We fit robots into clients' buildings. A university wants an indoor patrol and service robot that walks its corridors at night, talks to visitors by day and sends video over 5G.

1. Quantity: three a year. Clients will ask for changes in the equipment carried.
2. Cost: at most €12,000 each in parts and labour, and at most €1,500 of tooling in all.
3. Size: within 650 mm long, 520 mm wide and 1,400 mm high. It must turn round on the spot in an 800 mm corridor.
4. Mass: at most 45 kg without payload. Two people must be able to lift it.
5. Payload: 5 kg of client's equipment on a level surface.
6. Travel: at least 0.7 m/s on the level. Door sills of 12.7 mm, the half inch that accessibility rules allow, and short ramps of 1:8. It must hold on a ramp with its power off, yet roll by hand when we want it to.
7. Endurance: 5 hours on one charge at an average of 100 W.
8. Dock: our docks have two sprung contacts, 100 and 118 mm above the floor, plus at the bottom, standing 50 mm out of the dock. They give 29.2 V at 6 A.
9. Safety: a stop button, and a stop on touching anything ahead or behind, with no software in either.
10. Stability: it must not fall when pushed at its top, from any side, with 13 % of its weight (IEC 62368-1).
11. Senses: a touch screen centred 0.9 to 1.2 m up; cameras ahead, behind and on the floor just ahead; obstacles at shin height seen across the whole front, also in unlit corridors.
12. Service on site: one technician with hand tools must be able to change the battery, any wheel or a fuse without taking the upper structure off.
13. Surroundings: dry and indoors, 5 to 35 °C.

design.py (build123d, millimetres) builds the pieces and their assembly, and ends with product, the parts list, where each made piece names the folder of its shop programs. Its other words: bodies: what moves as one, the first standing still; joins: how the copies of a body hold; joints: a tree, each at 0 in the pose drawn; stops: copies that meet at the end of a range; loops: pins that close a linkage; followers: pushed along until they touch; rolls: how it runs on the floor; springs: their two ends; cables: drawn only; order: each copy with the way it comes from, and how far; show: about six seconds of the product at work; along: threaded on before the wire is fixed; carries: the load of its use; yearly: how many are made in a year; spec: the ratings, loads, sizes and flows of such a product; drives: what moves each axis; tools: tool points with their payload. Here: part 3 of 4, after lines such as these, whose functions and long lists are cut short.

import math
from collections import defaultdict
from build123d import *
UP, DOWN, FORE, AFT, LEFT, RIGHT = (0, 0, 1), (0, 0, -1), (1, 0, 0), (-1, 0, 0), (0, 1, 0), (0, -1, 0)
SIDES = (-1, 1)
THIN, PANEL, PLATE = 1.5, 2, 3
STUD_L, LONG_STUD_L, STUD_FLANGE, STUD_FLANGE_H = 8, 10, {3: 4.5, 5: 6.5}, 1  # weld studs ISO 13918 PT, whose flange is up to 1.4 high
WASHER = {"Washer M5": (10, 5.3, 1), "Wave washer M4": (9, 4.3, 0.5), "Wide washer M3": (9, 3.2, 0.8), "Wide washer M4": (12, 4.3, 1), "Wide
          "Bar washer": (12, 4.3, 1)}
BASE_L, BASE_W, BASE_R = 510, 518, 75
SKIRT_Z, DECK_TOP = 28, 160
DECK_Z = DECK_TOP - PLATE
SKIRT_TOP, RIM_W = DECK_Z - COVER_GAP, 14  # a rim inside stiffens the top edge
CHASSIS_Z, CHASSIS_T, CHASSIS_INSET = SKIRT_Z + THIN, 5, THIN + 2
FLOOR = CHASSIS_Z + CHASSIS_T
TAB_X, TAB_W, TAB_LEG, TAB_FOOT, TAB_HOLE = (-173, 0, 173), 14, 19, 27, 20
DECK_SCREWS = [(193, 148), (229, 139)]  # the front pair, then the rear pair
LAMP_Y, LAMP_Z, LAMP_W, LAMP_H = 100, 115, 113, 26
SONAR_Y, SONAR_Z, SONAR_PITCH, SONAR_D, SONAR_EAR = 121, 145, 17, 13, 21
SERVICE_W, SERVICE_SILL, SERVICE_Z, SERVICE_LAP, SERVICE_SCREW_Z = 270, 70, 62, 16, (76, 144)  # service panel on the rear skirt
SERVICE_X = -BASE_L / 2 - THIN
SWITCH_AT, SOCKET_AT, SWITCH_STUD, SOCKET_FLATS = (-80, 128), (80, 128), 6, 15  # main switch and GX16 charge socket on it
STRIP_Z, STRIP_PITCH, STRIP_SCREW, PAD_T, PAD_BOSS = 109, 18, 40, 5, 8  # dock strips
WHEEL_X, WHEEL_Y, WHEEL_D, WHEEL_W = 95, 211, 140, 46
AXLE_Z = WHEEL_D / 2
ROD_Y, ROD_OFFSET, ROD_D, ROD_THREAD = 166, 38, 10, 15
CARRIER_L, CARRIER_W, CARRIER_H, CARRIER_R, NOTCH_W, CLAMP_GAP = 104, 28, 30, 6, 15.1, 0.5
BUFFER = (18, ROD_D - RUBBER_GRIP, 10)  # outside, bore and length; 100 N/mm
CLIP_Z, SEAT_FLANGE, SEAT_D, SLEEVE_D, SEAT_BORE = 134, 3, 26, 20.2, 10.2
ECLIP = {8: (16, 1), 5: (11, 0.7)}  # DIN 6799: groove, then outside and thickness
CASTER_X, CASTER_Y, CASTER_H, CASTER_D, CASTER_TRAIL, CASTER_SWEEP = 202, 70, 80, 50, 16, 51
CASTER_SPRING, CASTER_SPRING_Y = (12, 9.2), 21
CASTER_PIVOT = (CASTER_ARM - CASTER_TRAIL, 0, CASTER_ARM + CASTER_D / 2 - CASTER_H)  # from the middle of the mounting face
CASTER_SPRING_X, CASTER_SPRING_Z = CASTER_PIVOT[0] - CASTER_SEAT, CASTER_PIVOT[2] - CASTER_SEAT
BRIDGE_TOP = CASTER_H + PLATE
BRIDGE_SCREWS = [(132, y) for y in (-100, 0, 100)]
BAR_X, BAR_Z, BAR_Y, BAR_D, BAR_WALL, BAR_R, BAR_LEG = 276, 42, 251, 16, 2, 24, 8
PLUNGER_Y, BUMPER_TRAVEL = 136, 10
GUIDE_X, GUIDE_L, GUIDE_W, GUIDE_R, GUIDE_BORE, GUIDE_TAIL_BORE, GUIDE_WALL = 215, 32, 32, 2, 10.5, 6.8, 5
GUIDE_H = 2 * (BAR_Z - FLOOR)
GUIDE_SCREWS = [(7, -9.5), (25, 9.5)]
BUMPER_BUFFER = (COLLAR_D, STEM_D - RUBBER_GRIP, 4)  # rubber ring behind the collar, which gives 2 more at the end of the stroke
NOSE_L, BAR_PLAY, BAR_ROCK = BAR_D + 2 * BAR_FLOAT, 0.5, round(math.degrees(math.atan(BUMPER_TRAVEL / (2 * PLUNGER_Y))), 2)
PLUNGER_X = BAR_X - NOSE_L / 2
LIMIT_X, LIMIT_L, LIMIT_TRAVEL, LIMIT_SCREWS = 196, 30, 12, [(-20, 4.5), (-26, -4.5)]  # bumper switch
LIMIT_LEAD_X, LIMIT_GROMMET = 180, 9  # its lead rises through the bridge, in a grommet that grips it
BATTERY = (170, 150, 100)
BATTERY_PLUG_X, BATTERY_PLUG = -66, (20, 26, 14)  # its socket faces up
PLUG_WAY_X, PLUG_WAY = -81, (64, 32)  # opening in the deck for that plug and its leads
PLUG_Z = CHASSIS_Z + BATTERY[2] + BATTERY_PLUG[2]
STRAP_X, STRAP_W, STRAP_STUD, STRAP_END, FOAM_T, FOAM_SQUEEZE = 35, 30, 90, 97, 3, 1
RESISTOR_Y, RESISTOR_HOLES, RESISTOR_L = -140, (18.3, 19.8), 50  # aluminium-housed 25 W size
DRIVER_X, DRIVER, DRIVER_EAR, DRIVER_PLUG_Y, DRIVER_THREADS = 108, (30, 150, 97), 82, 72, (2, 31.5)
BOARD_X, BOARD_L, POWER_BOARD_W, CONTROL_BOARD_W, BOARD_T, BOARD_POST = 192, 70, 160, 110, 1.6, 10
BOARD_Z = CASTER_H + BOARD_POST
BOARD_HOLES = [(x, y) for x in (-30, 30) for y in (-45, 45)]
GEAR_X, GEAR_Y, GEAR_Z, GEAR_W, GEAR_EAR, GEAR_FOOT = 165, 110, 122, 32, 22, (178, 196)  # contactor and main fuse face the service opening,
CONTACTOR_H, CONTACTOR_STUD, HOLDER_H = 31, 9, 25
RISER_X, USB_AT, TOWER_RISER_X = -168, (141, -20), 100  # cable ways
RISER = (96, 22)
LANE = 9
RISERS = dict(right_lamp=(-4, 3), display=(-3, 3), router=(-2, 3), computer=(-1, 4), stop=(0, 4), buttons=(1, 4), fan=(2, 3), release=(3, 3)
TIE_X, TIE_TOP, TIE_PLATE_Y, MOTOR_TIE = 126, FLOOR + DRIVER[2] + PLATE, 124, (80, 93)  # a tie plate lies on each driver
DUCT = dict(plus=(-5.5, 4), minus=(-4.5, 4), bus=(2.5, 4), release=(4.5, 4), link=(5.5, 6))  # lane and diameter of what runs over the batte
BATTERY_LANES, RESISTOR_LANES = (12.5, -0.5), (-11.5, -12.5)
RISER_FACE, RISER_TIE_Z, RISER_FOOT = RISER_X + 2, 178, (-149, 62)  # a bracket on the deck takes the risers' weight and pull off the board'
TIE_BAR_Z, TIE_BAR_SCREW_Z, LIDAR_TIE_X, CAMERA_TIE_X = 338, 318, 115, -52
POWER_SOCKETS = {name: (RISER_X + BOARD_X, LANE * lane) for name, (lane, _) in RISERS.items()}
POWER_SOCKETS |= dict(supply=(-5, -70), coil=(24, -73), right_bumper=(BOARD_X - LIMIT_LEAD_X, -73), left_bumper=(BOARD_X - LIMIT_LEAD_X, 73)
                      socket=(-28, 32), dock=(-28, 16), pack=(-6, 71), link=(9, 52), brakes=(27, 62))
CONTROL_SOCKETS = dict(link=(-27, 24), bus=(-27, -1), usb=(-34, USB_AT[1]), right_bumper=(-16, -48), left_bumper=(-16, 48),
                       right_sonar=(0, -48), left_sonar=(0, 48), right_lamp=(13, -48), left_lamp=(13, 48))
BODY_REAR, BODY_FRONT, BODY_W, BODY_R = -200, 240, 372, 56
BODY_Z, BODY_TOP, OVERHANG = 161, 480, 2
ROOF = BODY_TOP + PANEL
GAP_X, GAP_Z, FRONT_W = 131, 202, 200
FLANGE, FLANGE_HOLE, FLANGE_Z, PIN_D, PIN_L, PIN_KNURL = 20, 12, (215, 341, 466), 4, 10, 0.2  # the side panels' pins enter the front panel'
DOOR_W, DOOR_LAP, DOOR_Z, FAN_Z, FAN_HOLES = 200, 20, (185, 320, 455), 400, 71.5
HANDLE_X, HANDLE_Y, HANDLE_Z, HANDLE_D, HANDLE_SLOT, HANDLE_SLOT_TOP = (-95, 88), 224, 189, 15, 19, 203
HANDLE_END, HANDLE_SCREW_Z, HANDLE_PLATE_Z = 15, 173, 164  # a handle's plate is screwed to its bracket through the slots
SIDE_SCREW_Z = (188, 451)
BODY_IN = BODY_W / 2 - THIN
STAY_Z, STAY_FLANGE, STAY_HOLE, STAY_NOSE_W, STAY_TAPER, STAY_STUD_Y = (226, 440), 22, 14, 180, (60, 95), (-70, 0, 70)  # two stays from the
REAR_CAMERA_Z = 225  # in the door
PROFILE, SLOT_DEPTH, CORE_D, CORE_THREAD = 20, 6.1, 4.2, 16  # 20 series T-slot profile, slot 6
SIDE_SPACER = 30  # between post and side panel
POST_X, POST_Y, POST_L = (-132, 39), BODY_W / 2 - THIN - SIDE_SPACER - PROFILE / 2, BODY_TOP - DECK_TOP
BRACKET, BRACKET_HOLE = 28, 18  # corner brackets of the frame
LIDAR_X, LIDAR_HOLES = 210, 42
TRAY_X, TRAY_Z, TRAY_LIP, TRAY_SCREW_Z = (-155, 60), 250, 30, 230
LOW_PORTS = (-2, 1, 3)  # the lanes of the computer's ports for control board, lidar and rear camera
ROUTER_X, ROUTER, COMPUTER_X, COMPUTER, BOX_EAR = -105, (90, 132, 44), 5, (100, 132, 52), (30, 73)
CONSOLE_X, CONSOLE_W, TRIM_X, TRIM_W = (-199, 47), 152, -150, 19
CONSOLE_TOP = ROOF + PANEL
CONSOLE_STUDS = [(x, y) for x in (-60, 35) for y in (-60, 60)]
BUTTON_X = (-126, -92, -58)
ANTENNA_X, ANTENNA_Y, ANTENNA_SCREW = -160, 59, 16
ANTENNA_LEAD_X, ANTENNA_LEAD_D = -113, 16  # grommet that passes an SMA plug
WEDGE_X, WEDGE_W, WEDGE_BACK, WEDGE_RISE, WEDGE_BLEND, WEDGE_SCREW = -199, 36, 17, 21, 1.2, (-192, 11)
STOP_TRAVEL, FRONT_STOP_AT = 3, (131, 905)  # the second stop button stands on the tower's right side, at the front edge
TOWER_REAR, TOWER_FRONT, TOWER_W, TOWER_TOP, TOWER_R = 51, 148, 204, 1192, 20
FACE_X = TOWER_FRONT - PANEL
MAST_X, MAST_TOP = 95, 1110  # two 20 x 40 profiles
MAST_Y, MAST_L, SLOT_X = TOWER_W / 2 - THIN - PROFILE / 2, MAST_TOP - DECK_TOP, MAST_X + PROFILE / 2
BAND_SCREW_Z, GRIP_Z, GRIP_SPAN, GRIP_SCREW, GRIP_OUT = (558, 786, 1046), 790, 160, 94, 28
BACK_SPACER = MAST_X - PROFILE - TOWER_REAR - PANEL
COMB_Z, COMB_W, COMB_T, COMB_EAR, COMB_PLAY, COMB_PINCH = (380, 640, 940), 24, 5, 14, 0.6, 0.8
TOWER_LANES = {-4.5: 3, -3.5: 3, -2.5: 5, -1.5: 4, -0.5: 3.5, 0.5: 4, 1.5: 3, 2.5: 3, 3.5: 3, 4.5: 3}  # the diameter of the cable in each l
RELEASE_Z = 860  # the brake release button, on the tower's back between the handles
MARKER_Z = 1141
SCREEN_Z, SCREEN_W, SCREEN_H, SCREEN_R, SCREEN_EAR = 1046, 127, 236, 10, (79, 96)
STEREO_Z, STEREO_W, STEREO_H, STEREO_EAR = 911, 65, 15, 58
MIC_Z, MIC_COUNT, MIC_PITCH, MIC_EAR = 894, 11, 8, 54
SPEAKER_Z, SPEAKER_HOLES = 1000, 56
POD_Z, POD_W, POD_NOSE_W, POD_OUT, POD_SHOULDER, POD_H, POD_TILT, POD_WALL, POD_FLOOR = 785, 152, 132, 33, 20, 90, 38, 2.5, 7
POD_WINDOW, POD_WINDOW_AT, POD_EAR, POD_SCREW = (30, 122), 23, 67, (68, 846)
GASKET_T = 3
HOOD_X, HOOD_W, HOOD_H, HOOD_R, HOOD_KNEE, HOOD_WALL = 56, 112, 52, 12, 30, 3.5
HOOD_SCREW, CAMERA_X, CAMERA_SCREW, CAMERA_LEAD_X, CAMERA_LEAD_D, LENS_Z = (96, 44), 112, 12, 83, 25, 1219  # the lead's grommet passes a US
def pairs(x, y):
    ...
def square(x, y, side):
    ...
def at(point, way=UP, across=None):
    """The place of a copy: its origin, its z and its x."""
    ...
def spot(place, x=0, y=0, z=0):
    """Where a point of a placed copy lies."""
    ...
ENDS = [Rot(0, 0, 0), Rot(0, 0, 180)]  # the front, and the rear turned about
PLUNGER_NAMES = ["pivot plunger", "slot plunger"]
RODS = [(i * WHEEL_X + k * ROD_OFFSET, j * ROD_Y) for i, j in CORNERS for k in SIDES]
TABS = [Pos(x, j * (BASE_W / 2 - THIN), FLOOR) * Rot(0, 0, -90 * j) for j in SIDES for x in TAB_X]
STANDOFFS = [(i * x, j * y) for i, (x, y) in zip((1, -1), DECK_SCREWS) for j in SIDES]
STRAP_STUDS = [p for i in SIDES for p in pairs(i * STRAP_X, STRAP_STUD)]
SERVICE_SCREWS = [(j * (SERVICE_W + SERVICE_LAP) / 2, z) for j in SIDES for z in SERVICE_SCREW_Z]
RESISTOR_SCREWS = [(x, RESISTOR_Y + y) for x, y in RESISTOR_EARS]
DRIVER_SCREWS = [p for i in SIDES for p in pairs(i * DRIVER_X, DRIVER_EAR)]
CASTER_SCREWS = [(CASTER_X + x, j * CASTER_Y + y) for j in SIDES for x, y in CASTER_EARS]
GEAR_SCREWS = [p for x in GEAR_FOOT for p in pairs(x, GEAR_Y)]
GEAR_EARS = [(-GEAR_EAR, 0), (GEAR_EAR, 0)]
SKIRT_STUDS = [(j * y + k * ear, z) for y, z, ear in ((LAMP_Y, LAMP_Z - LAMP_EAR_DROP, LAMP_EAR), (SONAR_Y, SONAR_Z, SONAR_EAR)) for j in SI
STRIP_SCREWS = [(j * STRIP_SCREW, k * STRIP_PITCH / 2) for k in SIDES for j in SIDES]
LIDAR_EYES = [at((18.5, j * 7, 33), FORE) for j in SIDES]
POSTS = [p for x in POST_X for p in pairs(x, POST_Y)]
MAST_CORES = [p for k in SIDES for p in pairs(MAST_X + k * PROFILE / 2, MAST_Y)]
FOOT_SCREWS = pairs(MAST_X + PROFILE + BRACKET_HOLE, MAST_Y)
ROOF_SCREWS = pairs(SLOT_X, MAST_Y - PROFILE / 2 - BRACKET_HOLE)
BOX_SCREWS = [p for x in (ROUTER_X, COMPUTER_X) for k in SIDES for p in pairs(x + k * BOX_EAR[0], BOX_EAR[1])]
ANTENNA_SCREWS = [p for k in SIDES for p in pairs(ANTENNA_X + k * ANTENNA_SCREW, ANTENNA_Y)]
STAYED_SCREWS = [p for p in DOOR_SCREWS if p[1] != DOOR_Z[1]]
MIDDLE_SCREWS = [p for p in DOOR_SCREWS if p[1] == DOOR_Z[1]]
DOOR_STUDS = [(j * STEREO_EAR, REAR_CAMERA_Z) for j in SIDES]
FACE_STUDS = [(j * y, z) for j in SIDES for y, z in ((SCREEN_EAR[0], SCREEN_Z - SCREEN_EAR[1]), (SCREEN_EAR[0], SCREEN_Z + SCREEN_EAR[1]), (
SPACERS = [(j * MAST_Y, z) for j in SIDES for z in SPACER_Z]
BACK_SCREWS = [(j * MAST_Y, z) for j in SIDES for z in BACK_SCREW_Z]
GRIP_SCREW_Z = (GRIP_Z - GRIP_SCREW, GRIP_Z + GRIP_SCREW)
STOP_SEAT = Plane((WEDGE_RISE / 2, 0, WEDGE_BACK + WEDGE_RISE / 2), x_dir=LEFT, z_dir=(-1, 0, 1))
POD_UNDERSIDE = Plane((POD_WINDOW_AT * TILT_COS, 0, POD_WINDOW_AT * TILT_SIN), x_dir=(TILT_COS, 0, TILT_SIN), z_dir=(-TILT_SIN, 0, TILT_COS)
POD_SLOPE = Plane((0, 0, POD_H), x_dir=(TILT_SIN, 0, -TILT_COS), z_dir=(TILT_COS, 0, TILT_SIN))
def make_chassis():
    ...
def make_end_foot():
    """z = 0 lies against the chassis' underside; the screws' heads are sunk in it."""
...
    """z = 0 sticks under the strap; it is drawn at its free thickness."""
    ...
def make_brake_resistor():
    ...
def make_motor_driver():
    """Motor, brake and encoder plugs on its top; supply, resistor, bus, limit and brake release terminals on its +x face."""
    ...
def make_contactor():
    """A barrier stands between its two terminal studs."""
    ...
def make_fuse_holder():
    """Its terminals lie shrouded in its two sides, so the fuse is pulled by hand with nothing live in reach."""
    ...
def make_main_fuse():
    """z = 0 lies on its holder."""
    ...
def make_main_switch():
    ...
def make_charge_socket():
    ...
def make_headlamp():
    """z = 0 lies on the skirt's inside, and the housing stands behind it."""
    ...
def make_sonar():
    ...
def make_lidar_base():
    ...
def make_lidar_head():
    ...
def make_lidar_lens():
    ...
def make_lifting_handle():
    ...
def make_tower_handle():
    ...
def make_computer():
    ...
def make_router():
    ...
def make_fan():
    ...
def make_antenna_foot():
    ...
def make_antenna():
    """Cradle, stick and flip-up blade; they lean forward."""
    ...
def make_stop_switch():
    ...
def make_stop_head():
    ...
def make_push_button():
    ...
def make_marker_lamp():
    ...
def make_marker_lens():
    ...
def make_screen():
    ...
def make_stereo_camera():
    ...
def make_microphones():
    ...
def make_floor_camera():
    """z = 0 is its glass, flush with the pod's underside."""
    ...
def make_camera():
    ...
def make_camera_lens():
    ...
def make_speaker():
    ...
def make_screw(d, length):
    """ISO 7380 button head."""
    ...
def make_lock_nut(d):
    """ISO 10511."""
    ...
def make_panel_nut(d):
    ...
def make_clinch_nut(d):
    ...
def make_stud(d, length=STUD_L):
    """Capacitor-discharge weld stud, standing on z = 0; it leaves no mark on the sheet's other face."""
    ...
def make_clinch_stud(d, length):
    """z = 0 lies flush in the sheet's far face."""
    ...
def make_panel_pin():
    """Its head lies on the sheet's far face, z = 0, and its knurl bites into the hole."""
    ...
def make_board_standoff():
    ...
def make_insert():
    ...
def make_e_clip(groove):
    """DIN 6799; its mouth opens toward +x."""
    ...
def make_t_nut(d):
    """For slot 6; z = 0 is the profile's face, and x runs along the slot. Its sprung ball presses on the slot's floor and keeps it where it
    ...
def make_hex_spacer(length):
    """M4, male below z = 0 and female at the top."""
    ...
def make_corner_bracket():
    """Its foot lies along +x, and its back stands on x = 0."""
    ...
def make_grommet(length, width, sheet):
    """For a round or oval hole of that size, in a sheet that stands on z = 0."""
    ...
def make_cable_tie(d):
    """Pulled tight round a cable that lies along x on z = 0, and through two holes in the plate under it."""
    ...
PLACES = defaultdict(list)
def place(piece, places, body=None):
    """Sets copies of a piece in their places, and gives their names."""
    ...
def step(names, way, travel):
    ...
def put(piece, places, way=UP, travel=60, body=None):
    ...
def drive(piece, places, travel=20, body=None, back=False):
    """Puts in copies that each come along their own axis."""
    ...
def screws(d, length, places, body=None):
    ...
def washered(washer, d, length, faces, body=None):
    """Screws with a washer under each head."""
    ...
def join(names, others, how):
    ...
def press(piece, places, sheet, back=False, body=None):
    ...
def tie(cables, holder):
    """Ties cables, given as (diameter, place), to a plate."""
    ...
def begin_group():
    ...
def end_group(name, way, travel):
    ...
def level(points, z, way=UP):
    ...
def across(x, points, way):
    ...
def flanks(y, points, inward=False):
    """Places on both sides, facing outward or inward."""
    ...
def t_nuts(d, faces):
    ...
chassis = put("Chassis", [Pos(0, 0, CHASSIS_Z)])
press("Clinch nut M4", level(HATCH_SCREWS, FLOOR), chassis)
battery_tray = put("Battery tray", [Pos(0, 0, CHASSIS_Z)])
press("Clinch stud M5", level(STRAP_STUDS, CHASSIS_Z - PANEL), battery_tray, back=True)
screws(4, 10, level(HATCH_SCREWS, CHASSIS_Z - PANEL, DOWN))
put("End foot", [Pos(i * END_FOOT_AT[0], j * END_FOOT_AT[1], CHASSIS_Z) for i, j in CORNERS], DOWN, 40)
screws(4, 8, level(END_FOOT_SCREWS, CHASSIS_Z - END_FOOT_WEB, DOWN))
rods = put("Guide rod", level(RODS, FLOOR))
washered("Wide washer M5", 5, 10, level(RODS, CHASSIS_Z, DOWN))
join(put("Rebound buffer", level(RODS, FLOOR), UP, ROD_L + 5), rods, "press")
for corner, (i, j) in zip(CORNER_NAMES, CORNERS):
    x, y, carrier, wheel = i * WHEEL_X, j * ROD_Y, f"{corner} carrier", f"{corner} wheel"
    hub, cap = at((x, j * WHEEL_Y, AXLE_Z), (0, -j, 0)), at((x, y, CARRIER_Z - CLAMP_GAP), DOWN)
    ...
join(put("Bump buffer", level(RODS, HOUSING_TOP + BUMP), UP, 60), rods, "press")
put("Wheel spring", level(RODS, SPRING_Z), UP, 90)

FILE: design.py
put("Spring seat", level(RODS, CLIP_Z), UP, 75)
for j in SIDES:
    put("E-clip 8", [at((x, y, CLIP_Z), UP, (0, j, 0)) for x, y in RODS if y * j > 0], (0, -j, 0), 25)

# Bumpers
for end, name, way in zip(ENDS, ("front", "rear"), (FORE, AFT)):
    bumper, plungers = f"{name} bumper", [f"{name} {part}" for part in PLUNGER_NAMES]
    for j, body in zip(SIDES, plungers):
        guide = end * Pos(GUIDE_X, j * PLUNGER_Y, FLOOR)
        on_axis = lambda x: end * at((x, j * PLUNGER_Y, BAR_Z), FORE, DOWN)
        begin_group()
        put("Bumper guide", [guide])
        drive("Bumper spring", [on_axis(GUIDE_X + GUIDE_WALL)], 40)
        begin_group()
        plunger = drive("Plunger", [on_axis(PLUNGER_X)], 55, body)
        join(drive("Bumper buffer", [on_axis(GUIDE_X + GUIDE_L + BUMPER_TRAVEL)], 60, body, back=True), plunger, "press")
        end_group(f"{name} plunger {j + 2}", way, 55)
        put("E-clip 5", [on_axis(GUIDE_X - ECLIP[5][1])], UP, 20, body)
        end_group(f"{name} guide {j + 2}", UP, 60)
        washered("Wide washer M4", 4, 20, [guide * Pos(*p, GUIDE_H) for p in GUIDE_SCREWS])
        limit = end * Pos(LIMIT_X, j * PLUNGER_Y, FLOOR)
        step(place("Bumper switch", [limit]) + place("Switch pin", [on_axis(LIMIT_X)], f"switch pin {len(PLACES['Bumper switch'])}"), UP, 60)
        screws(3, 20, [limit * Pos(*p, GUIDE_H) for p in LIMIT_SCREWS])
    begin_group()
    bar = put("Bumper bar", [end * Pos(BAR_X, 0, BAR_Z)], body=bumper)
    press("Tube plug", [end * at((BAR_X - BAR_R - BAR_LEG, j * BAR_Y, BAR_Z), AFT) for j in SIDES], bar, body=bumper)
    end_group(f"{name} bar", way, 60)
    for j, body in zip(SIDES, plungers):
        washered("Bar washer", 4, 10, [end * at((PLUNGER_X + NOSE_L, j * PLUNGER_Y, BAR_Z), FORE)], body)

# Caster bridges; the rear one carries the brackets for contactor and main fuse
for end, name, i, standoff in zip(ENDS, ("front", "rear"), (1, -1), DECK_SCREWS):
    begin_group()
    bridge = put("Caster bridge", [end * Pos(0, 0, FLOOR)])
    press("Clinch nut M5", [end * p for p in level(CASTER_SCREWS, BRIDGE_TOP)], bridge)
    press("Board standoff", [end * Pos(BOARD_X + x, y, CASTER_H) for x, y in BOARD_HOLES], bridge, back=True)
    if name == "rear":
        press("Clinch nut M4", [end * p for p in level(GEAR_SCREWS, CASTER_H, DOWN)], bridge)
    for j, side in zip(SIDES, ("right", "left")):
        pivot = Pos(i * CASTER_X, j * CASTER_Y, CASTER_H)
        roller, caster = at(spot(pivot, -CASTER_TRAIL, 0, CASTER_D / 2 - CASTER_H), LEFT), f"{name} {side}"
        coils = place("Caster spring", [pivot * Pos(*p, CASTER_SPRING_Z) for p in pairs(CASTER_SPRING_X, CASTER_SPRING_Y)], f"{caster} fork")
        step(place("Caster plate", [pivot]) + place("Caster fork", [pivot], f"{caster} fork") + place("Caster arm", [pivot * Pos(*CASTER_PIVOT)], f"{caster} arm") + coils
             + place("Caster wheel", [roller], f"{caster} roller"), DOWN, 60)
    screws(5, 8, [end * p for p in level(CASTER_SCREWS, CASTER_H - 2, DOWN)])
    put("Bumper grommet", [end * p for p in level(pairs(LIMIT_LEAD_X, PLUNGER_Y), CASTER_H)], UP, 15)
    put("Deck standoff", [end * p for p in level(pairs(*standoff), BRIDGE_TOP)])
    screws(6, 16, [end * p for p in level(pairs(*standoff), CASTER_H, DOWN)])
    end_group(f"{name} bridge", UP, 170)
    screws(5, 8, [end * p for p in level(BRIDGE_SCREWS, FLOOR + PLATE)])

# Drivers, brake resistor and boards
put("Brake resistor", [Pos(0, RESISTOR_Y, FLOOR)], UP, 140)
screws(3, 8, level(RESISTOR_SCREWS, FLOOR + 2.5))
put("Motor driver", [end * Pos(DRIVER_X, 0, FLOOR) for end in ENDS], UP, 140)
screws(4, 8, level(DRIVER_SCREWS, FLOOR + 3))
tie_plates = put("Tie plate", [end * Pos(0, 0, TIE_TOP - PLATE) for end in ENDS], UP, 60)
screws(4, 8, [end * p for end in ENDS for p in level(pairs(DRIVER_X + DRIVER_THREADS[0], DRIVER_THREADS[1]), TIE_TOP)])
CONTACTOR, HOLDER = (at((-GEAR_X, j * GEAR_Y, GEAR_Z), AFT, UP) for j in SIDES)
for j, side in zip(SIDES, ("contactor", "fuse")):
    begin_group()
    bracket = put("Gear bracket", [Pos(-GEAR_X, j * GEAR_Y, BRIDGE_TOP) * ENDS[1]])
    press("Clinch nut M4", across(PLATE - GEAR_X, [(j * GEAR_Y, GEAR_Z + k * GEAR_EAR) for k in SIDES], FORE), bracket)
    end_group(f"{side} bracket", UP, 100)
screws(4, 8, [ENDS[1] * p for p in level(GEAR_SCREWS, BRIDGE_TOP + PLATE)])
put("Control board", [Pos(BOARD_X, 0, BOARD_Z)], UP, 100)
put("Power board", [Pos(-BOARD_X, 0, BOARD_Z)], UP, 100)
screws(3, 8, [Pos(i * BOARD_X + x, y, BOARD_Z + BOARD_T) for i in SIDES for x, y in BOARD_HOLES])

# Battery. It comes out again downward on its tray, or upward once the deck is lifted.
battery = put("Battery", [Pos(0, 0, CHASSIS_Z)], UP, 140)
for k in SIDES:
    begin_group()
    strap = put("Battery strap", [Pos(k * STRAP_X, 0, CHASSIS_Z)])
    join(put("Battery foam", [Pos(k * STRAP_X, 0, CHASSIS_Z + BATTERY[2] + FOAM_T - FOAM_SQUEEZE)], DOWN, 110), strap, "glue")
    end_group(f"strap {k + 2}", UP, 140)
drive("Lock nut M5", level(STRAP_STUDS, CHASSIS_Z + PANEL))

# The base's cables are laid, and tied to the plates on the drivers
for i, plate, own in zip((1, -1), tie_plates, ([(lane, 3) for lane in RESISTOR_LANES], [(lane, 4) for lane in BATTERY_LANES])):
    tie([(d, Pos(i * TIE_X, LANE * lane, TIE_TOP)) for lane, d in (*DUCT.values(), *own)] + [(6, Pos(i * MOTOR_TIE[0], j * MOTOR_TIE[1], TIE_TOP)) for j in SIDES], [plate])

# Skirt: its tabs, rim and studs are welded and its nuts pressed in before it is coated
SKIRT_IN = BASE_L / 2 - THIN
begin_group()
skirt = put("Skirt", [Pos(0, 0, SKIRT_Z)])
join(put("Skirt tab", TABS, DOWN, 40), skirt, "weld")
join(put("Skirt rim", [Pos(0, 0, SKIRT_TOP - THIN)], UP, 20), skirt, "weld")
join(drive("Steel stud M3", across(SKIRT_IN, SKIRT_STUDS, AFT)), skirt, "weld")
press("Clinch nut M4", across(-SKIRT_IN, SERVICE_SCREWS, FORE), skirt)
drive("Headlamp", across(SKIRT_IN, [(j * LAMP_Y, LAMP_Z) for j in SIDES], AFT))
drive("Sonar", across(SKIRT_IN, [(j * SONAR_Y, SONAR_Z) for j in SIDES], AFT))
drive("Lock nut M3", across(SKIRT_IN - 3, SKIRT_STUDS[:4], AFT) + across(SKIRT_IN - 4, SKIRT_STUDS[4:], AFT))
end_group("skirt", UP, 150)
screws(4, 6, [tab * Pos(TAB_HOLE, 0, THIN) for tab in TABS])

# Deck with the frame and the lidar. With the side panels off, its twelve screws lie open: the body and the tower then lift off in one,
# by the tower's handles, and uncover the lamps, sonars, switches, boards and battery.
begin_group()
deck = put("Deck", [Pos(0, 0, DECK_Z)])
press("Clinch nut M5", level(FOOT_SCREWS, DECK_Z, DOWN), deck)
press("Clinch nut M4", level(pairs(*RISER_FOOT), DECK_Z, DOWN), deck)
put("Deck grommet", [Pos(RISER_X, 0, DECK_Z)], UP, 15)
riser_bracket = put("Riser bracket", [Pos(RISER_FACE, 0, DECK_TOP)], UP, 40)
screws(4, 10, level(pairs(*RISER_FOOT), DECK_TOP + PLATE))
put("Round grommet", [Pos(*USB_AT, DECK_Z)], UP, 15)
put("Battery grommet", [Pos(PLUG_WAY_X, 0, DECK_Z) * Rot(0, 0, 90)], UP, 15)
put("Post", level(POSTS, DECK_TOP))
put("Mast", level(pairs(MAST_X, MAST_Y), DECK_TOP))
screws(5, 16, level(POSTS + MAST_CORES, DECK_Z, DOWN))
foot_nuts = [(j * MAST_Y, DECK_TOP + BRACKET_HOLE) for j in SIDES]
t_nuts(5, across(MAST_X + PROFILE, foot_nuts, FORE))
put("Corner bracket", level(pairs(MAST_X + PROFILE, MAST_Y), DECK_TOP), FORE, 150)
screws(5, 8, level(FOOT_SCREWS, DECK_TOP + 3) + across(MAST_X + PROFILE + 3, foot_nuts, FORE))
scanner = Pos(LIDAR_X, 0, DECK_TOP)

step(place("Lidar base", [scanner]) + place("Lidar head", [scanner], "lidar head") + place("Lidar lens", [scanner * eye for eye in LIDAR_EYES], "lidar head"), UP, 60)
screws(3, 8, level(square(LIDAR_X, 0, LIDAR_HOLES), DECK_Z, DOWN))
tie([(4, Pos(LIDAR_TIE_X, LANE * LOW_PORTS[1], DECK_TOP))], deck)
end_group("deck", UP, 40)
for j, side in zip(SIDES, ("Right", "Left")):
    begin_group()
    bracket = put(f"{side} handle bracket", [Pos(0, 0, DECK_TOP)])
    press("Clinch nut M5", [at((x, j * (BODY_IN - 2 * PLATE), HANDLE_SCREW_Z), (0, -j, 0)) for x in HANDLE_X], bracket)
    end_group(f"{side.lower()} bracket", (0, j, 0), 120)
screws(6, 16, [Pos(x, y, DECK_TOP + PLATE * (abs(x) < WHEEL_X)) for x, y in RODS + STANDOFFS])

# Front panel on its two stays
stay_screws = [(j * MAST_Y, z + PANEL - STAY_HOLE) for z in STAY_Z for j in SIDES]
stay_studs = [(y, z + STAY_HOLE) for z in STAY_Z for y in STAY_STUD_Y]
t_nuts(5, across(MAST_X + PROFILE, stay_screws, FORE))
put("Front stay", [Pos(MAST_X + PROFILE, 0, z) for z in STAY_Z], (0.8, 0, 0.6), 180)
washered("Washer M5", 5, 8, across(MAST_X + PROFILE + PANEL, stay_screws, FORE))
begin_group()
front = put("Front panel", [Pos(BODY_FRONT, 0, GAP_Z)])
join(drive("Stud M3", across(BODY_FRONT - THIN, stay_studs, AFT)), front, "weld")
end_group("front panel", FORE, 60)
drive("Wide washer M3", across(BODY_FRONT - THIN - PANEL, stay_studs, AFT))
drive("Lock nut M3", across(BODY_FRONT - THIN - PANEL - WASHER["Wide washer M3"][2], stay_studs, AFT))

# Computer and router; with a side panel off, their screws and plugs lie open
tray_screws, rear_stay_screws = [(x, TRAY_SCREW_Z) for x in POST_X], [(POST_X[0], z) for z in DOOR_Z[::2]]
bar_screws = [(x, TIE_BAR_SCREW_Z) for x in POST_X]
t_nuts(5, flanks(POST_Y - PROFILE / 2, tray_screws + bar_screws + rear_stay_screws, inward=True))
begin_group()
tray = put("Computer tray", [Pos(0, 0, TRAY_Z)])
press("Clinch nut M4", level(BOX_SCREWS, TRAY_Z - PLATE, DOWN), tray)
put("Computer", [Pos(COMPUTER_X, 0, TRAY_Z)])
put("Router", [Pos(ROUTER_X, 0, TRAY_Z)])
screws(4, 8, level(BOX_SCREWS, TRAY_Z + 2))
end_group("tray", AFT, 330)
screws(5, 8, flanks(POST_Y - PROFILE / 2 - PLATE, tray_screws, inward=True))

# The body's cables are tied where they leave the deck, under the tray, and on two bars
tie_bars = put("Tie bar", [Pos(x, 0, TIE_BAR_Z) for x in POST_X], UP, 180)
screws(5, 8, flanks(POST_Y - PROFILE / 2 - PLATE, bar_screws, inward=True))
tie([(d, at((RISER_FACE, LANE * lane, RISER_TIE_Z), AFT, UP)) for lane, d in RISERS.values()], riser_bracket)
tie([(4, at((CAMERA_TIE_X, LANE * LOW_PORTS[2], TRAY_Z - PLATE), DOWN))], tray)
to_the_tower = ["right_lamp", "display", "release", "left_lamp"]
for x, bar, names in zip(POST_X, tie_bars, (to_the_tower + ["computer", "stop", "buttons"], to_the_tower)):
    tie([(d, Pos(x, LANE * lane, TIE_BAR_Z)) for lane, d in map(RISERS.get, names)], [bar])

# What the side panels and the door are screwed to
for j in SIDES:
    for z in DOOR_Z[::2]:
        begin_group()
        stay = put("Rear stay", [Pos(0, 0, z) * Rot(90 + 90 * j, 0, 0)])
        press("Clinch nut M4", across(BODY_REAR + THIN + PLATE, [(j * (DOOR_W - DOOR_LAP) / 2, z)], FORE), stay)
        end_group(f"rear stay {len(PLACES['Rear stay'])}", AFT, 90)
drive("Screw M5x8", flanks(POST_Y - PROFILE / 2 - PLATE, rear_stay_screws, inward=True), 62)
upper_screws = flanks(POST_Y + PROFILE / 2, [(POST_X[1], SIDE_SCREW_Z[1])])
t_nuts(4, upper_screws)
drive("Side spacer", upper_screws)

# Top plate with the controls and antennas
STOP = Pos(WEDGE_X, 0, CONSOLE_TOP) * STOP_SEAT.location
begin_group()
roof = put("Top plate", [Pos(0, 0, BODY_TOP)])
press("Clinch nut M5", level(ROOF_SCREWS, BODY_TOP, DOWN), roof)
put("Tower grommet", [Pos(TOWER_RISER_X, 0, BODY_TOP)], UP, 15)
begin_group()
console = put("Control panel", [Pos(0, 0, ROOF)])
join(drive("Stud M3", level(CONSOLE_STUDS, ROOF, DOWN)), console, "weld")
drive("Push button", [Pos(x, 0, CONSOLE_TOP) for x in BUTTON_X], 40)
drive("Panel nut M19", [at((x, 0, ROOF), DOWN) for x in BUTTON_X], 40)
end_group("console", UP, 50)
drive("Wide washer M3", level(CONSOLE_STUDS, BODY_TOP, DOWN))
drive("Lock nut M3", level(CONSOLE_STUDS, BODY_TOP - WASHER["Wide washer M3"][2], DOWN))
put("Antenna grommet", level(pairs(ANTENNA_LEAD_X, ANTENNA_Y), BODY_TOP), UP, 15)
join(put("Trim strip", level(pairs(TRIM_X, (CONSOLE_W + TRIM_W) / 2), ROOF)), roof, "glue")  # bonding tape, whose thickness is left out
begin_group()
wedge = put("Stop wedge", [Pos(WEDGE_X, 0, CONSOLE_TOP)])
press("Insert M3", level(pairs(*WEDGE_SCREW), CONSOLE_TOP, DOWN), wedge)
step(place("Stop switch", [STOP]) + place("Stop head", [STOP], "stop head"), STOP_SEAT.z_dir, 45)
drive("Panel nut M16", [STOP * at((0, 0, -PLATE), DOWN)], 60)
end_group("stop button", UP, 60)
screws(3, 8, level(pairs(*WEDGE_SCREW), BODY_TOP, DOWN))
for foot in level(pairs(ANTENNA_X, ANTENNA_Y), CONSOLE_TOP):
    step(place("Antenna foot", [foot]) + place("Antenna", [foot]), UP, 60)
screws(4, 10, level(ANTENNA_SCREWS, BODY_TOP, DOWN))
end_group("top plate", UP, MAST_L - POST_L + 50)
screws(5, 16, level(POSTS, ROOF))
roof_nuts, comb_screws = [(SLOT_X, ROOF + BRACKET_HOLE)], [(SLOT_X, z + COMB_EAR) for z in COMB_Z]
t_nuts(4, flanks(MAST_Y - PROFILE / 2, comb_screws[:1], inward=True))
t_nuts(5, flanks(MAST_Y - PROFILE / 2, roof_nuts, inward=True))
put("Corner bracket", [at((SLOT_X, j * (MAST_Y - PROFILE / 2), ROOF), UP, (0, -j, 0)) for j in SIDES], FORE, 150)
screws(5, 8, level(ROOF_SCREWS, ROOF + 3) + flanks(MAST_Y - PROFILE / 2 - 3, roof_nuts, inward=True))

# Cable combs between the masts
t_nuts(4, flanks(MAST_Y - PROFILE / 2, comb_screws[1:], inward=True))
put("Cable comb", [Pos(TOWER_RISER_X, 0, z) for z in COMB_Z], FORE, 60)
screws(4, 10, flanks(MAST_Y - PROFILE / 2 - COMB_T, comb_screws, inward=True))

# Tower band with the hood, and the handles
band_screws, grip_screws = [(SLOT_X, z) for z in BAND_SCREW_Z], [(SLOT_X, z) for z in GRIP_SCREW_Z]
t_nuts(5, flanks(TOWER_W / 2 - THIN, band_screws + grip_screws))
t_nuts(4, across(MAST_X - PROFILE, BACK_SCREWS, AFT))
begin_group()
put("Tower band", [Pos(0, 0, ROOF)])
for marker in flanks(TOWER_W / 2, [(SLOT_X, MARKER_Z)]):
    step(place("Marker lamp", [marker]) + place("Marker lens", [marker]), Plane(marker).z_dir, 35)
drive("Panel nut M22", flanks(TOWER_W / 2 - THIN, [(SLOT_X, MARKER_Z)], inward=True), 30)
FRONT_STOP = at((FRONT_STOP_AT[0], -TOWER_W / 2, FRONT_STOP_AT[1]), RIGHT)
step(place("Stop switch", [FRONT_STOP]) + place("Stop head", [FRONT_STOP], "front stop head"), RIGHT, 45)
drive("Panel nut M16", [at((FRONT_STOP_AT[0], THIN - TOWER_W / 2, FRONT_STOP_AT[1]), LEFT)], 40)
put("Hood grommet", [Pos(CAMERA_LEAD_X, 0, TOWER_TOP - THIN)], UP, 15)
step(place("Camera", [Pos(CAMERA_X, 0, TOWER_TOP)]) + place("Camera lens", [at((CAMERA_X + 8, 0, LENS_Z), FORE)]), UP, 60)
begin_group()
hood = put("Hood", [Pos(HOOD_X, 0, TOWER_TOP)])
press("Insert M3", level(pairs(*HOOD_SCREW), TOWER_TOP, DOWN), hood)
end_group("hood", UP, 60)
screws(3, 6, level(pairs(*HOOD_SCREW) + pairs(CAMERA_X, CAMERA_SCREW), TOWER_TOP - THIN, DOWN))
end_group("band", UP, MAST_TOP - ROOF + 10)
washered("Washer M5", 5, 8, flanks(TOWER_W / 2, band_screws))
drive("Tower handle", [at((SLOT_X, j * TOWER_W / 2, GRIP_Z), (0, j, 0), UP) for j in SIDES])
screws(5, 10, flanks(TOWER_W / 2 + 3.5, grip_screws))

# Tower front with the screen, the sensors and the pod
POD = Pos(TOWER_FRONT, 0, POD_Z)
FLOOR_CAMERA = POD * POD_UNDERSIDE.location
pod_screws = [(j * POD_SCREW[0], POD_SCREW[1]) for j in SIDES]
begin_group()
face = put("Tower front", [Pos(FACE_X, 0, ROOF)])
join(drive("Stud M3", across(FACE_X, FACE_STUDS, AFT)), face, "weld")
join(drive("Stud M5", across(FACE_X, SPACERS, AFT)), face, "weld")
drive("Screen", across(FACE_X, [(0, SCREEN_Z)], AFT))
drive("Stereo camera", across(FACE_X, [(0, STEREO_Z)], AFT), 30)
drive("Microphones", across(FACE_X, [(0, MIC_Z)], AFT), 30)
drive("Lock nut M3", across(FACE_X - 3, FACE_STUDS, AFT))
drive("Panel spacer", across(FACE_X, SPACERS, AFT))
begin_group()
pod = put("Pod", [POD])
press("Insert M3", across(TOWER_FRONT, pod_screws, AFT) + [FLOOR_CAMERA * Pos(*p, POD_FLOOR) for p in pairs(0, POD_EAR)], pod)
drive("Floor camera", [FLOOR_CAMERA], 70)
screws(3, 6, [FLOOR_CAMERA * Pos(*p, POD_FLOOR + 3) for p in pairs(0, POD_EAR)])
gasket = drive("Pod gasket", [POD * POD_SLOPE.location])
join(gasket, pod, "glue")  # bonded on both faces: it carries the lid and seals nothing
join(drive("Pod lid", [POD * POD_SLOPE.offset(GASKET_T).location]), gasket, "glue")
end_group("pod", FORE, 40)
screws(3, 6, across(FACE_X, pod_screws, AFT))
end_group("tower front", FORE, 150)
washered("Wide washer M5", 5, 50, across(MAST_X - PROFILE, SPACERS, AFT))

# Tower back with the speaker and the brake release button
speaker_studs = square(0, SPEAKER_Z, SPEAKER_HOLES)
drive("Back spacer", across(MAST_X - PROFILE, BACK_SCREWS, AFT), 30)
begin_group()
back = put("Tower back", [Pos(TOWER_REAR, 0, ROOF)])
join(drive("Stud M3", across(TOWER_REAR + PANEL, speaker_studs, FORE)), back, "weld")
drive("Speaker", across(TOWER_REAR + PANEL, [(0, SPEAKER_Z)], FORE))
drive("Lock nut M3", across(TOWER_REAR + PANEL + 3, speaker_studs, FORE))
drive("Release button", across(TOWER_REAR, [(0, RELEASE_Z)], AFT), 40)
drive("Panel nut M19", across(TOWER_REAR + PANEL, [(0, RELEASE_Z)], FORE), 40)
end_group("tower back", (-0.8, 0, 0.6), 60)
screws(4, 8, across(TOWER_REAR, BACK_SCREWS, AFT))

# The covers go on last and from outside, and so come off the finished robot. A side panel, with its handle, slides its pins into the front panel's flanges;
# it is held by its upper screw, the two in its slots and three of the door's.
for j, side in zip(SIDES, ("Right", "Left")):
    out, inward = (0, j, 0), (0, -j, 0)
    begin_group()
    panel = put(f"{side} panel", [Pos(0, 0, BODY_Z)])
    press("Panel pin", [at((BODY_FRONT - FLANGE_HOLE, j * (FRONT_W / 2 + THIN), z), inward) for z in FLANGE_Z], panel, back=True)
    press("Clinch nut M4", across(BODY_REAR + THIN, [p for p in MIDDLE_SCREWS if p[0] * j > 0], FORE), panel)
    begin_group()
    plate = put("Handle plate", [Pos(0, j * (BODY_IN - PLATE / 2), HANDLE_PLATE_Z)])
    press("Clinch nut M4", [at((POST_X[1], j * (BODY_IN - PLATE), SIDE_SCREW_Z[0]), inward)], plate)
    drive("Lifting handle", [at((sum(HANDLE_X) / 2, j * BODY_IN, HANDLE_Z), out)])
    screws(6, 16, [at((x, j * (BODY_IN - PLATE), HANDLE_Z), inward) for x in HANDLE_X])
    end_group(f"{side.lower()} handle", DOWN, 60)
    screws(4, 8, [at((POST_X[1], j * BODY_W / 2, SIDE_SCREW_Z[0]), out)])
    end_group(f"{side.lower()} side", out, 160)
screws(5, 10, flanks(BODY_IN, [(x, HANDLE_SCREW_Z) for x in HANDLE_X]))
screws(4, 8, flanks(BODY_W / 2, [(POST_X[1], SIDE_SCREW_Z[1])]))

# The battery is plugged in through the door's opening; then the door goes on, with the fan and the rear camera
join(put("Battery plug", [Pos(BATTERY_PLUG_X, 0, PLUG_Z)], UP, 55), battery, "press")
begin_group()
door = put("Rear door", [Pos(BODY_REAR, 0, BODY_Z)])
join(drive("Stud M3", across(BODY_REAR, DOOR_STUDS, FORE)), door, "weld")
drive("Stereo camera", across(BODY_REAR, [(0, REAR_CAMERA_Z)], FORE), 30)
drive("Lock nut M3", across(BODY_REAR + 3, DOOR_STUDS, FORE))
drive("Fan", across(BODY_REAR, [(0, FAN_Z)], FORE))
screws(4, 35, across(BODY_REAR - THIN, square(0, FAN_Z, FAN_HOLES), AFT))
drive("Lock nut M4", across(BODY_REAR + 25, square(0, FAN_Z, FAN_HOLES), FORE))
end_group("door", AFT, 130)
screws(4, 10, across(BODY_REAR - THIN, STAYED_SCREWS, AFT))
screws(4, 6, across(BODY_REAR - THIN, MIDDLE_SCREWS, AFT))

# Contactor, fuse holder and main fuse go in, and come out, straight through the service opening, which also uncovers the power board's blade fuses
drive("Contactor", [CONTACTOR], 110)
holder = drive("Fuse holder", [HOLDER], 110)
screws(4, 8, [gear * Pos(*p, 3) for gear in (CONTACTOR, HOLDER) for p in GEAR_EARS])
join(drive("Main fuse", [HOLDER * Pos(0, 0, HOLDER_H)], 90), holder, "press")
strip_screws = [(y, STRIP_Z + z) for y, z in STRIP_SCREWS]
begin_group()
put("Service panel", [Pos(SERVICE_X, 0, SERVICE_Z)])
drive("Main switch", across(SERVICE_X, [SWITCH_AT], AFT), 45)
drive("Panel nut M22", across(SERVICE_X + THIN, [SWITCH_AT], FORE), 40)
drive("Charge socket", across(SERVICE_X, [SOCKET_AT], AFT), 30)
drive("Panel nut M16", across(SERVICE_X + THIN, [SOCKET_AT], FORE), 30)
drive("Charge pad", across(SERVICE_X, [(0, STRIP_Z)], AFT))
drive("Charge backing", across(SERVICE_X + THIN, [(0, STRIP_Z)], FORE))
drive("Charge strip", across(SERVICE_X - PAD_T, [(0, STRIP_Z + k * STRIP_PITCH / 2) for k in SIDES], AFT))
screws(4, 20, across(SERVICE_X - PAD_T - PANEL, strip_screws, AFT))
drive("Wave washer M4", across(SERVICE_X + THIN + PLATE, strip_screws, FORE))
drive("Lock nut M4", across(SERVICE_X + THIN + PLATE + WASHER["Wave washer M4"][2], strip_screws, FORE))
end_group("service panel", AFT, 80)
screws(4, 6, across(SERVICE_X, SERVICE_SCREWS, AFT))


def copies(piece, shape):
    return [where * shape for where in PLACES[piece]]


if __name__ == "__main__":
    assembly = Compound(children=[
        *copies("Chassis", make_chassis()),  # Chassis
        *copies("End foot", make_end_foot()),  # End foot
        *copies("Skirt", make_skirt()),  # Skirt
        *copies("Skirt tab", make_skirt_tab()),  # Skirt tab
        *copies("Skirt rim", make_skirt_rim()),  # Skirt rim
        *copies("Service panel", make_service_panel()),  # Service panel
        *copies("Deck", make_deck()),  # Deck
        *copies("Caster bridge", make_caster_bridge()),  # Caster bridge
        *copies("Gear bracket", make_gear_bracket()),  # Gear bracket
        *copies("Tie plate", make_tie_plate()),  # Tie plate
        *copies("Deck standoff", make_deck_standoff()),  # Deck standoff
        *copies("Guide rod", make_guide_rod()),  # Guide rod
        *copies("Carrier", make_carrier()),  # Carrier
        *copies("Bush housing", make_bush_housing()),  # Bush housing
        *copies("Axle cap", make_axle_cap()),  # Axle cap
        *copies("Spring seat", make_spring_seat()),  # Spring seat
        *copies("Wheel spring", make_wheel_spring()),  # Wheel spring
        *copies("Bumper bar", make_bumper_bar()),  # Bumper bar
        *copies("Plunger", make_plunger()),  # Plunger
        *copies("Bumper guide", make_bumper_guide()),  # Bumper guide
        *copies("Bumper spring", make_bumper_spring()),  # Bumper spring
        *copies("Battery tray", make_battery_tray()),  # Battery tray
        *copies("Battery strap", make_battery_strap()),  # Battery strap
        *copies("Charge pad", make_charge_pad()),  # Charge pad
        *copies("Charge strip", make_charge_strip()),  # Charge strip
        *copies("Charge backing", make_charge_backing()),  # Charge backing
        *copies("Power board", make_power_board()),  # Power board
        *copies("Control board", make_control_board()),  # Control board
        *copies("Post", make_post()),  # Post
        *copies("Mast", make_mast()),  # Mast
        *copies("Right handle bracket", make_right_handle_bracket()),  # Right handle bracket
        *copies("Left handle bracket", make_left_handle_bracket()),  # Left handle bracket
        *copies("Handle plate", make_handle_plate()),  # Handle plate
        *copies("Front stay", make_front_stay()),  # Front stay
        *copies("Rear stay", make_rear_stay()),  # Rear stay
        *copies("Computer tray", make_computer_tray()),  # Computer tray
        *copies("Riser bracket", make_riser_bracket()),  # Riser bracket
        *copies("Tie bar", make_tie_bar()),  # Tie bar
        *copies("Right panel", make_right_panel()),  # Right panel
        *copies("Left panel", make_left_panel()),  # Left panel
        *copies("Front panel", make_front_panel()),  # Front panel
        *copies("Rear door", make_rear_door()),  # Rear door
        *copies("Top plate", make_top_plate()),  # Top plate
        *copies("Control panel", make_control_panel()),  # Control panel
        *copies("Trim strip", make_trim_strip()),  # Trim strip
        *copies("Stop wedge", make_stop_wedge()),  # Stop wedge
        *copies("Tower band", make_tower_band()),  # Tower band
        *copies("Tower front", make_tower_front()),  # Tower front
        *copies("Tower back", make_tower_back()),  # Tower back
        *copies("Panel spacer", make_panel_spacer()),  # Panel spacer
        *copies("Cable comb", make_cable_comb()),  # Cable comb
        *copies("Hood", make_hood()),  # Hood
        *copies("Pod", make_pod()),  # Pod
        *copies("Pod gasket", make_pod_gasket()),  # Pod gasket
        *copies("Pod lid", make_pod_lid()),  # Pod lid
        *copies("Hub stator", make_hub_stator()),  # Hub stator
        *copies("Hub rotor", make_hub_rotor()),  # Hub rotor
        *copies("Hub brake", make_hub_brake()),  # Hub brake
        *copies("Hub lining", make_hub_lining()),  # Hub lining
        *copies("Hub tyre", make_hub_tyre()),  # Hub tyre
        *copies("Hub bearing", make_hub_bearing()),  # Hub bearing
        *copies("Bush", make_bush()),  # Bush
        *copies("Rebound buffer", ring(*BUFFER)),  # Rebound buffer
        *copies("Bump buffer", ring(*BUFFER)),  # Bump buffer
        *copies("Bumper buffer", ring(*BUMPER_BUFFER)),  # Bumper buffer
        *copies("Caster plate", make_caster_plate()),  # Caster plate
        *copies("Caster fork", make_caster_fork()),  # Caster fork
        *copies("Caster arm", make_caster_arm()),  # Caster arm
        *copies("Caster spring", make_caster_spring()),  # Caster spring
        *copies("Caster wheel", make_caster_wheel()),  # Caster wheel
        *copies("Tube plug", make_tube_plug()),  # Tube plug
        *copies("Bumper switch", make_bumper_switch()),  # Bumper switch
        *copies("Switch pin", make_switch_pin()),  # Switch pin
        *copies("Battery", make_battery()),  # Battery
        *copies("Battery plug", make_battery_plug()),  # Battery plug
        *copies("Battery foam", make_battery_foam()),  # Battery foam
        *copies("Brake resistor", make_brake_resistor()),  # Brake resistor
        *copies("Motor driver", make_motor_driver()),  # Motor driver
        *copies("Contactor", make_contactor()),  # Contactor
        *copies("Fuse holder", make_fuse_holder()),  # Fuse holder
        *copies("Main fuse", make_main_fuse()),  # Main fuse
        *copies("Main switch", make_main_switch()),  # Main switch
        *copies("Charge socket", make_charge_socket()),  # Charge socket
        *copies("Headlamp", make_headlamp()),  # Headlamp
        *copies("Sonar", make_sonar()),  # Sonar
        *copies("Lidar base", make_lidar_base()),  # Lidar base
        *copies("Lidar head", make_lidar_head()),  # Lidar head
        *copies("Lidar lens", make_lidar_lens()),  # Lidar lens
        *copies("Lifting handle", make_lifting_handle()),  # Lifting handle
        *copies("Tower handle", make_tower_handle()),  # Tower handle
        *copies("Computer", make_computer()),  # Computer
        *copies("Router", make_router()),  # Router
        *copies("Fan", make_fan()),  # Fan
        *copies("Antenna foot", make_antenna_foot()),  # Antenna foot
        *copies("Antenna", make_antenna()),  # Antenna
        *copies("Stop switch", make_stop_switch()),  # Stop switch
        *copies("Stop head", make_stop_head()),  # Stop head
        *copies("Push button", make_push_button()),  # Push button
        *copies("Release button", make_push_button()),  # Release button
        *copies("Marker lamp", make_marker_lamp()),  # Marker lamp
        *copies("Marker lens", make_marker_lens()),  # Marker lens
        *copies("Screen", make_screen()),  # Screen
        *copies("Stereo camera", make_stereo_camera()),  # Stereo camera
        *copies("Microphones", make_microphones()),  # Microphones
        *copies("Floor camera", make_floor_camera()),  # Floor camera
        *copies("Camera", make_camera()),  # Camera
        *copies("Camera lens", make_camera_lens()),  # Camera lens
        *copies("Speaker", make_speaker()),  # Speaker
        *copies("Corner bracket", make_corner_bracket()),  # Corner bracket
        *copies("Board standoff", make_board_standoff()),  # Board standoff
        *copies("Deck grommet", make_grommet(*RISER, PLATE)),  # Deck grommet
        *copies("Tower grommet", make_grommet(*RISER, PANEL)),  # Tower grommet
        *copies("Round grommet", make_grommet(RISER[1], RISER[1], PLATE)),  # Round grommet
        *copies("Battery grommet", make_grommet(*PLUG_WAY, PLATE)),  # Battery grommet
        *copies("Hood grommet", make_grommet(CAMERA_LEAD_D, CAMERA_LEAD_D, THIN)),  # Hood grommet
        *copies("Antenna grommet", make_grommet(ANTENNA_LEAD_D, ANTENNA_LEAD_D, 2 * PANEL)),  # Antenna grommet
        *copies("Bumper grommet", make_grommet(LIMIT_GROMMET, LIMIT_GROMMET, PLATE)),  # Bumper grommet
        *copies("Cable tie 3", make_cable_tie(3)),  # Cable tie 3
        *copies("Cable tie 4", make_cable_tie(4)),  # Cable tie 4
        *copies("Cable tie 6", make_cable_tie(6)),  # Cable tie 6

        *copies("Side spacer", make_hex_spacer(SIDE_SPACER)),  # Side spacer
        *copies("Back spacer", make_hex_spacer(BACK_SPACER)),  # Back spacer
        *copies("Insert M3", make_insert()),  # Insert M3
        *copies("Panel pin", make_panel_pin()),  # Panel pin
        *copies("Steel stud M3", make_stud(3, LONG_STUD_L)),  # Steel stud M3
        *copies("Clinch stud M5", make_clinch_stud(5, 12)),  # Clinch stud M5
        *copies("Stud M3", make_stud(3)),  # Stud M3
        *copies("Stud M5", make_stud(5, LONG_STUD_L)),  # Stud M5
        *copies("T-nut M4", make_t_nut(4)),  # T-nut M4
        *copies("T-nut M5", make_t_nut(5)),  # T-nut M5
        *copies("Panel nut M16", make_panel_nut(16)),  # Panel nut M16
        *copies("Panel nut M19", make_panel_nut(19)),  # Panel nut M19
        *copies("Panel nut M22", make_panel_nut(22)),  # Panel nut M22
        *copies("Lock nut M3", make_lock_nut(3)),  # Lock nut M3
        *copies("Lock nut M4", make_lock_nut(4)),  # Lock nut M4
        *copies("Lock nut M5", make_lock_nut(5)),  # Lock nut M5
        *copies("Washer M5", ring(*WASHER["Washer M5"])),  # Washer M5
        *copies("Wave washer M4", ring(*WASHER["Wave washer M4"])),  # Wave washer M4
        *copies("Bar washer", ring(*WASHER["Bar washer"])),  # Bar washer
        *copies("Wide washer M3", ring(*WASHER["Wide washer M3"])),  # Wide washer M3
        *copies("Wide washer M4", ring(*WASHER["Wide washer M4"])),  # Wide washer M4
        *copies("Wide washer M5", ring(*WASHER["Wide washer M5"])),  # Wide washer M5
        *copies("Clinch nut M4", make_clinch_nut(4)),  # Clinch nut M4
        *copies("Clinch nut M5", make_clinch_nut(5)),  # Clinch nut M5
        *copies("E-clip 5", make_e_clip(5)),  # E-clip 5
        *copies("E-clip 8", make_e_clip(8)),  # E-clip 8
        *copies("Screw M3x6", make_screw(3, 6)),  # Screw M3x6
        *copies("Screw M3x8", make_screw(3, 8)),  # Screw M3x8
        *copies("Screw M3x20", make_screw(3, 20)),  # Screw M3x20
        *copies("Screw M4x6", make_screw(4, 6)),  # Screw M4x6
        *copies("Screw M4x8", make_screw(4, 8)),  # Screw M4x8
        *copies("Screw M4x10", make_screw(4, 10)),  # Screw M4x10
        *copies("Screw M4x20", make_screw(4, 20)),  # Screw M4x20
        *copies("Screw M4x35", make_screw(4, 35)),  # Screw M4x35
        *copies("Screw M5x8", make_screw(5, 8)),  # Screw M5x8
        *copies("Screw M5x10", make_screw(5, 10)),  # Screw M5x10
        *copies("Screw M5x16", make_screw(5, 16)),  # Screw M5x16
        *copies("Screw M5x50", make_screw(5, 50)),  # Screw M5x50
        *copies("Screw M6x16", make_screw(6, 16)),  # Screw M6x16
        *copies("Screw M6x20", make_screw(6, 20)),  # Screw M6x20
    ])


# ---------------------------------------------------------------- electrics
# Battery rail: 25.6 V, 20 Ah LiFePO4 pack -> XT90 plug -> 30 A blade fuse -> main switch -> contactor. All that only this fuse guards is 4 mm2 wire,
#   the four leads to the power board too; there each plus lead meets a fuse of its own, next to its Mega-Fit plug. The board's eight fuses are MINI blades.
# Motor rail: 25.6 V, limited by the drivers to 25 A in all, contactor -> rear driver -> front driver. Each driver runs the two hub motors of its axle and
#   their brakes; one cable to each motor holds its three phases, brake coil, Hall sensors and encoder. The front driver's chopper feeds the 10 ohm resistor.
# Precharge: a relay on the power board fills the rail through a 22 ohm PTC, which bears a shorted rail, and a 2 A fuse (1.3 A at most). The contactor can only
#   pull in once the rail itself is up: 80 A at most at its contact. The controller reads the rail back, and refuses to start if it is live with the contactor off.
# Brakes: 24 V, 0.12 A each, from the drivers' brake outputs. Springs apply them whenever the motor rail is off: 4 x 1.5 N m = 86 N at the floor, which stops
#   the robot from 0.8 m/s in 0.16 m and holds it with its payload on 11 degrees.
# Brake release: battery's side of the main switch -> 1 A fuse -> button on the tower's back -> both drivers' brake release inputs, 0.5 A. While it is held
#   the stop chain is dropped and the robot rolls by hand, stopped or switched off. It shuts itself down with a tenth of its charge left, which is kept for that.
# Stop chain: 25.6 V, 1 A fuse -> both stop buttons' first contacts -> self-holding relay, which only the first push button sets -> contactor coil -> watchdog
#   transistor. A monostable on the control board keeps that transistor on for 200 ms after each pulse from the module, so a pin stuck high or low drops it.
# Bumper loops: the same fuse -> both stop buttons' second contacts -> the two front switches -> both drivers' forward limit inputs, and likewise the rear switches
#   -> their reverse limit inputs. No program lies between. An open loop stops the wheels at 2 m/s2 and bars that way only, so the robot can back off.
# Speed: 0.8 m/s in the clear; 0.2 m/s over the sills and ramps of its map; 0.15 m/s in reverse, and within 0.6 m of anything that lidar, sonars or depth cameras see.
#   From that it stops in 1.5 + 5.6 mm (10 ms, then 2 m/s2), inside the 8.5 mm or more that a bumper has left after a switch opens, wherever it is hit.
#   After 200 ms without a command it halts.
# Auxiliary rail: 25.6 V, 7.5 A fuse on the power board -> self-holding transistor -> computer (3 A fuse), router (1 A), 12 V converter, and the link (1 A) to control board
#   and headlamps. The second push button turns that transistor on; to shut the robot down, the controller drops it once the computer has halted.
# 12 V, 2 A converter on the power board -> screen, fan, marker lamps and button lamps.
# 5 V, 2 A converter on the control board -> its module and the sonars.
# Control board: RS485 to both drivers, with a TVS array at its socket; inputs for two sonars, both bumper loops and, over the link, the buttons and the voltages; USB to the computer.
# Computer, USB 5 V: lidar with its motor, hood camera, front and rear stereo cameras, floor camera, microphones, speaker; one USB-C cable for the screen's
#   video and touch; Ethernet to the router and its two antennas. The rear camera watches the way back and finds the dock by its marker.
# Charging: 29.2 V, 6 A from the socket or the dock strips, each through its own diodes, then a 10 A fuse to the battery's side of the main switch:
#   3.3 h switched off, 5.3 h with the 2.2 A of a waiting robot. The strips are dead off the dock. The charger's plug bridges the socket's pilot pin to minus:
#   live or not, it drops the self-holding relay, which can be set again only by hand and with the plug out.
# Each cable ends in a ring lug on a stud, or in a keyed plug that fits no socket of another voltage or job on its board; but for the battery's, these are left out

RED, BLACK, GREY, BLUE = "red plastic", "black plastic", "grey plastic", "blue plastic"


def lead(d, finish, *corners, bend=5):
    """A cable on the frame that runs straight from corner to corner, bent at each as gently as the room allows, up to a radius of so many diameters."""
    points = [Vector(c) for c in corners]
    ways = [(b - a).normalized() for a, b in zip(points, points[1:])]
    turns = [0, *(math.tan(math.radians(a.get_angle(b)) / 2) for a, b in zip(ways, ways[1:])), 0]
    room = [(b - a).length / max(s + t, 0.001) for a, b, s, t in zip(points, points[1:], turns, turns[1:])]
    stations = [(points[0], ways[0])]
    for k, (a, b) in enumerate(zip(ways, ways[1:])):
        cut = turns[k + 1] * min(bend * d, room[k], room[k + 1])
        stations += [(points[k + 1] - a * cut, a), (points[k + 1] + b * cut, b)]
    stations.append((points[-1], ways[-1]))
    apart = [s for s, t in zip(stations, stations[1:]) if (s[0] - t[0]).length > 0.5] + stations[-1:]
    return {"d": d, "finish": finish, "through": [["frame", [round(v, 2) for v in p], [round(v, 3) for v in w]] for p, w in apart]}


def power(name, z=BOARD_Z + BOARD_T, pin=0):
    """A point on or above a socket of the power board."""
    x, y = POWER_SOCKETS[name]
    return (x - BOARD_X + pin, y, z)


def control(name, z=BOARD_Z + BOARD_T):
    x, y = CONTROL_SOCKETS[name]
    return (x + BOARD_X, y, z)


def riser(name, z=BOARD_Z + BOARD_T):
    """A point of a cable that rises from the power board along the riser bracket's face."""
    lane, d = RISERS[name]
    return (RISER_FACE - d / 2, LANE * lane, z)


def over_bars(name, x):
    """Its first corners, up and forward over the tie bars as far as x."""
    bend = riser(name, TIE_BAR_Z + RISERS[name][1] / 2)
    return [riser(name), bend, (x, *bend[1:])]


def duct(name):
    """The corners of a cable from the rear tie plate to the front one, in an arch over the battery's straps."""
    lane, d = DUCT[name]
    return [(i * x, LANE * lane, TIE_TOP + d / 2 + rise) for i in SIDES for x, rise in ((TIE_X - 22, 0), (STRAP_X + 25, 7))[::-i]]


def over_battery(name, finish):
    """From the rear driver's terminals to the front driver's."""
    corners = duct(name)
    _, y, z = corners[0]
    rear, front = ([(i * TERMINAL_X, y, TERMINAL_Z), (i * LOOP_X, y, TERMINAL_Z), (i * LOOP_X, y, z)] for i in SIDES)
    return lead(DUCT[name][1], finish, *rear, *corners, *front[::-1])


def motor_lead(carrier, i, j):
    """From the hollow axle in an upright loop, whose radius stays over 30 through the suspension's travel, to its tie; then on to the driver's plug."""
    inward, (tie_x, lane), top, low = [0, -j, 0], MOTOR_TIE, TIE_TOP + 3, AXLE_Z - 9
    mouth, turn = ROD_Y - CARRIER_W / 2 - 2, 126  # it runs straight inboard before it turns into the loop
    x = WHEEL_X - (turn - lane)
    return {"d": 6, "finish": "black rubber", "through": [
        [carrier, [i * WHEEL_X, j * mouth, AXLE_Z], inward], [carrier, [i * WHEEL_X, j * turn, AXLE_Z], inward], [carrier, [i * x, j * lane, low], [-i, 0, 0]],
        ["frame", [i * (x - (top - low) / 2), j * lane, (top + low) / 2], UP], ["frame", [i * x, j * lane, top], [i, 0, 0]],
        ["frame", [i * (DRIVER_X - lane + DRIVER_PLUG_Y), j * lane, top], [i, 0, 0]], ["frame", [i * DRIVER_X, j * DRIVER_PLUG_Y, top], inward]]}


def to_tower(finish, lane, z, *end):
    """From a port of the computer up the tower to the height z."""
    y = LANE * lane
    return lead(TOWER_LANES[lane], finish, (PORT_X, y, PORT_Z), (TOWER_RISER_X, y, PORT_Z), (TOWER_RISER_X, y, z), *[(x, y, h) for x, h in end])
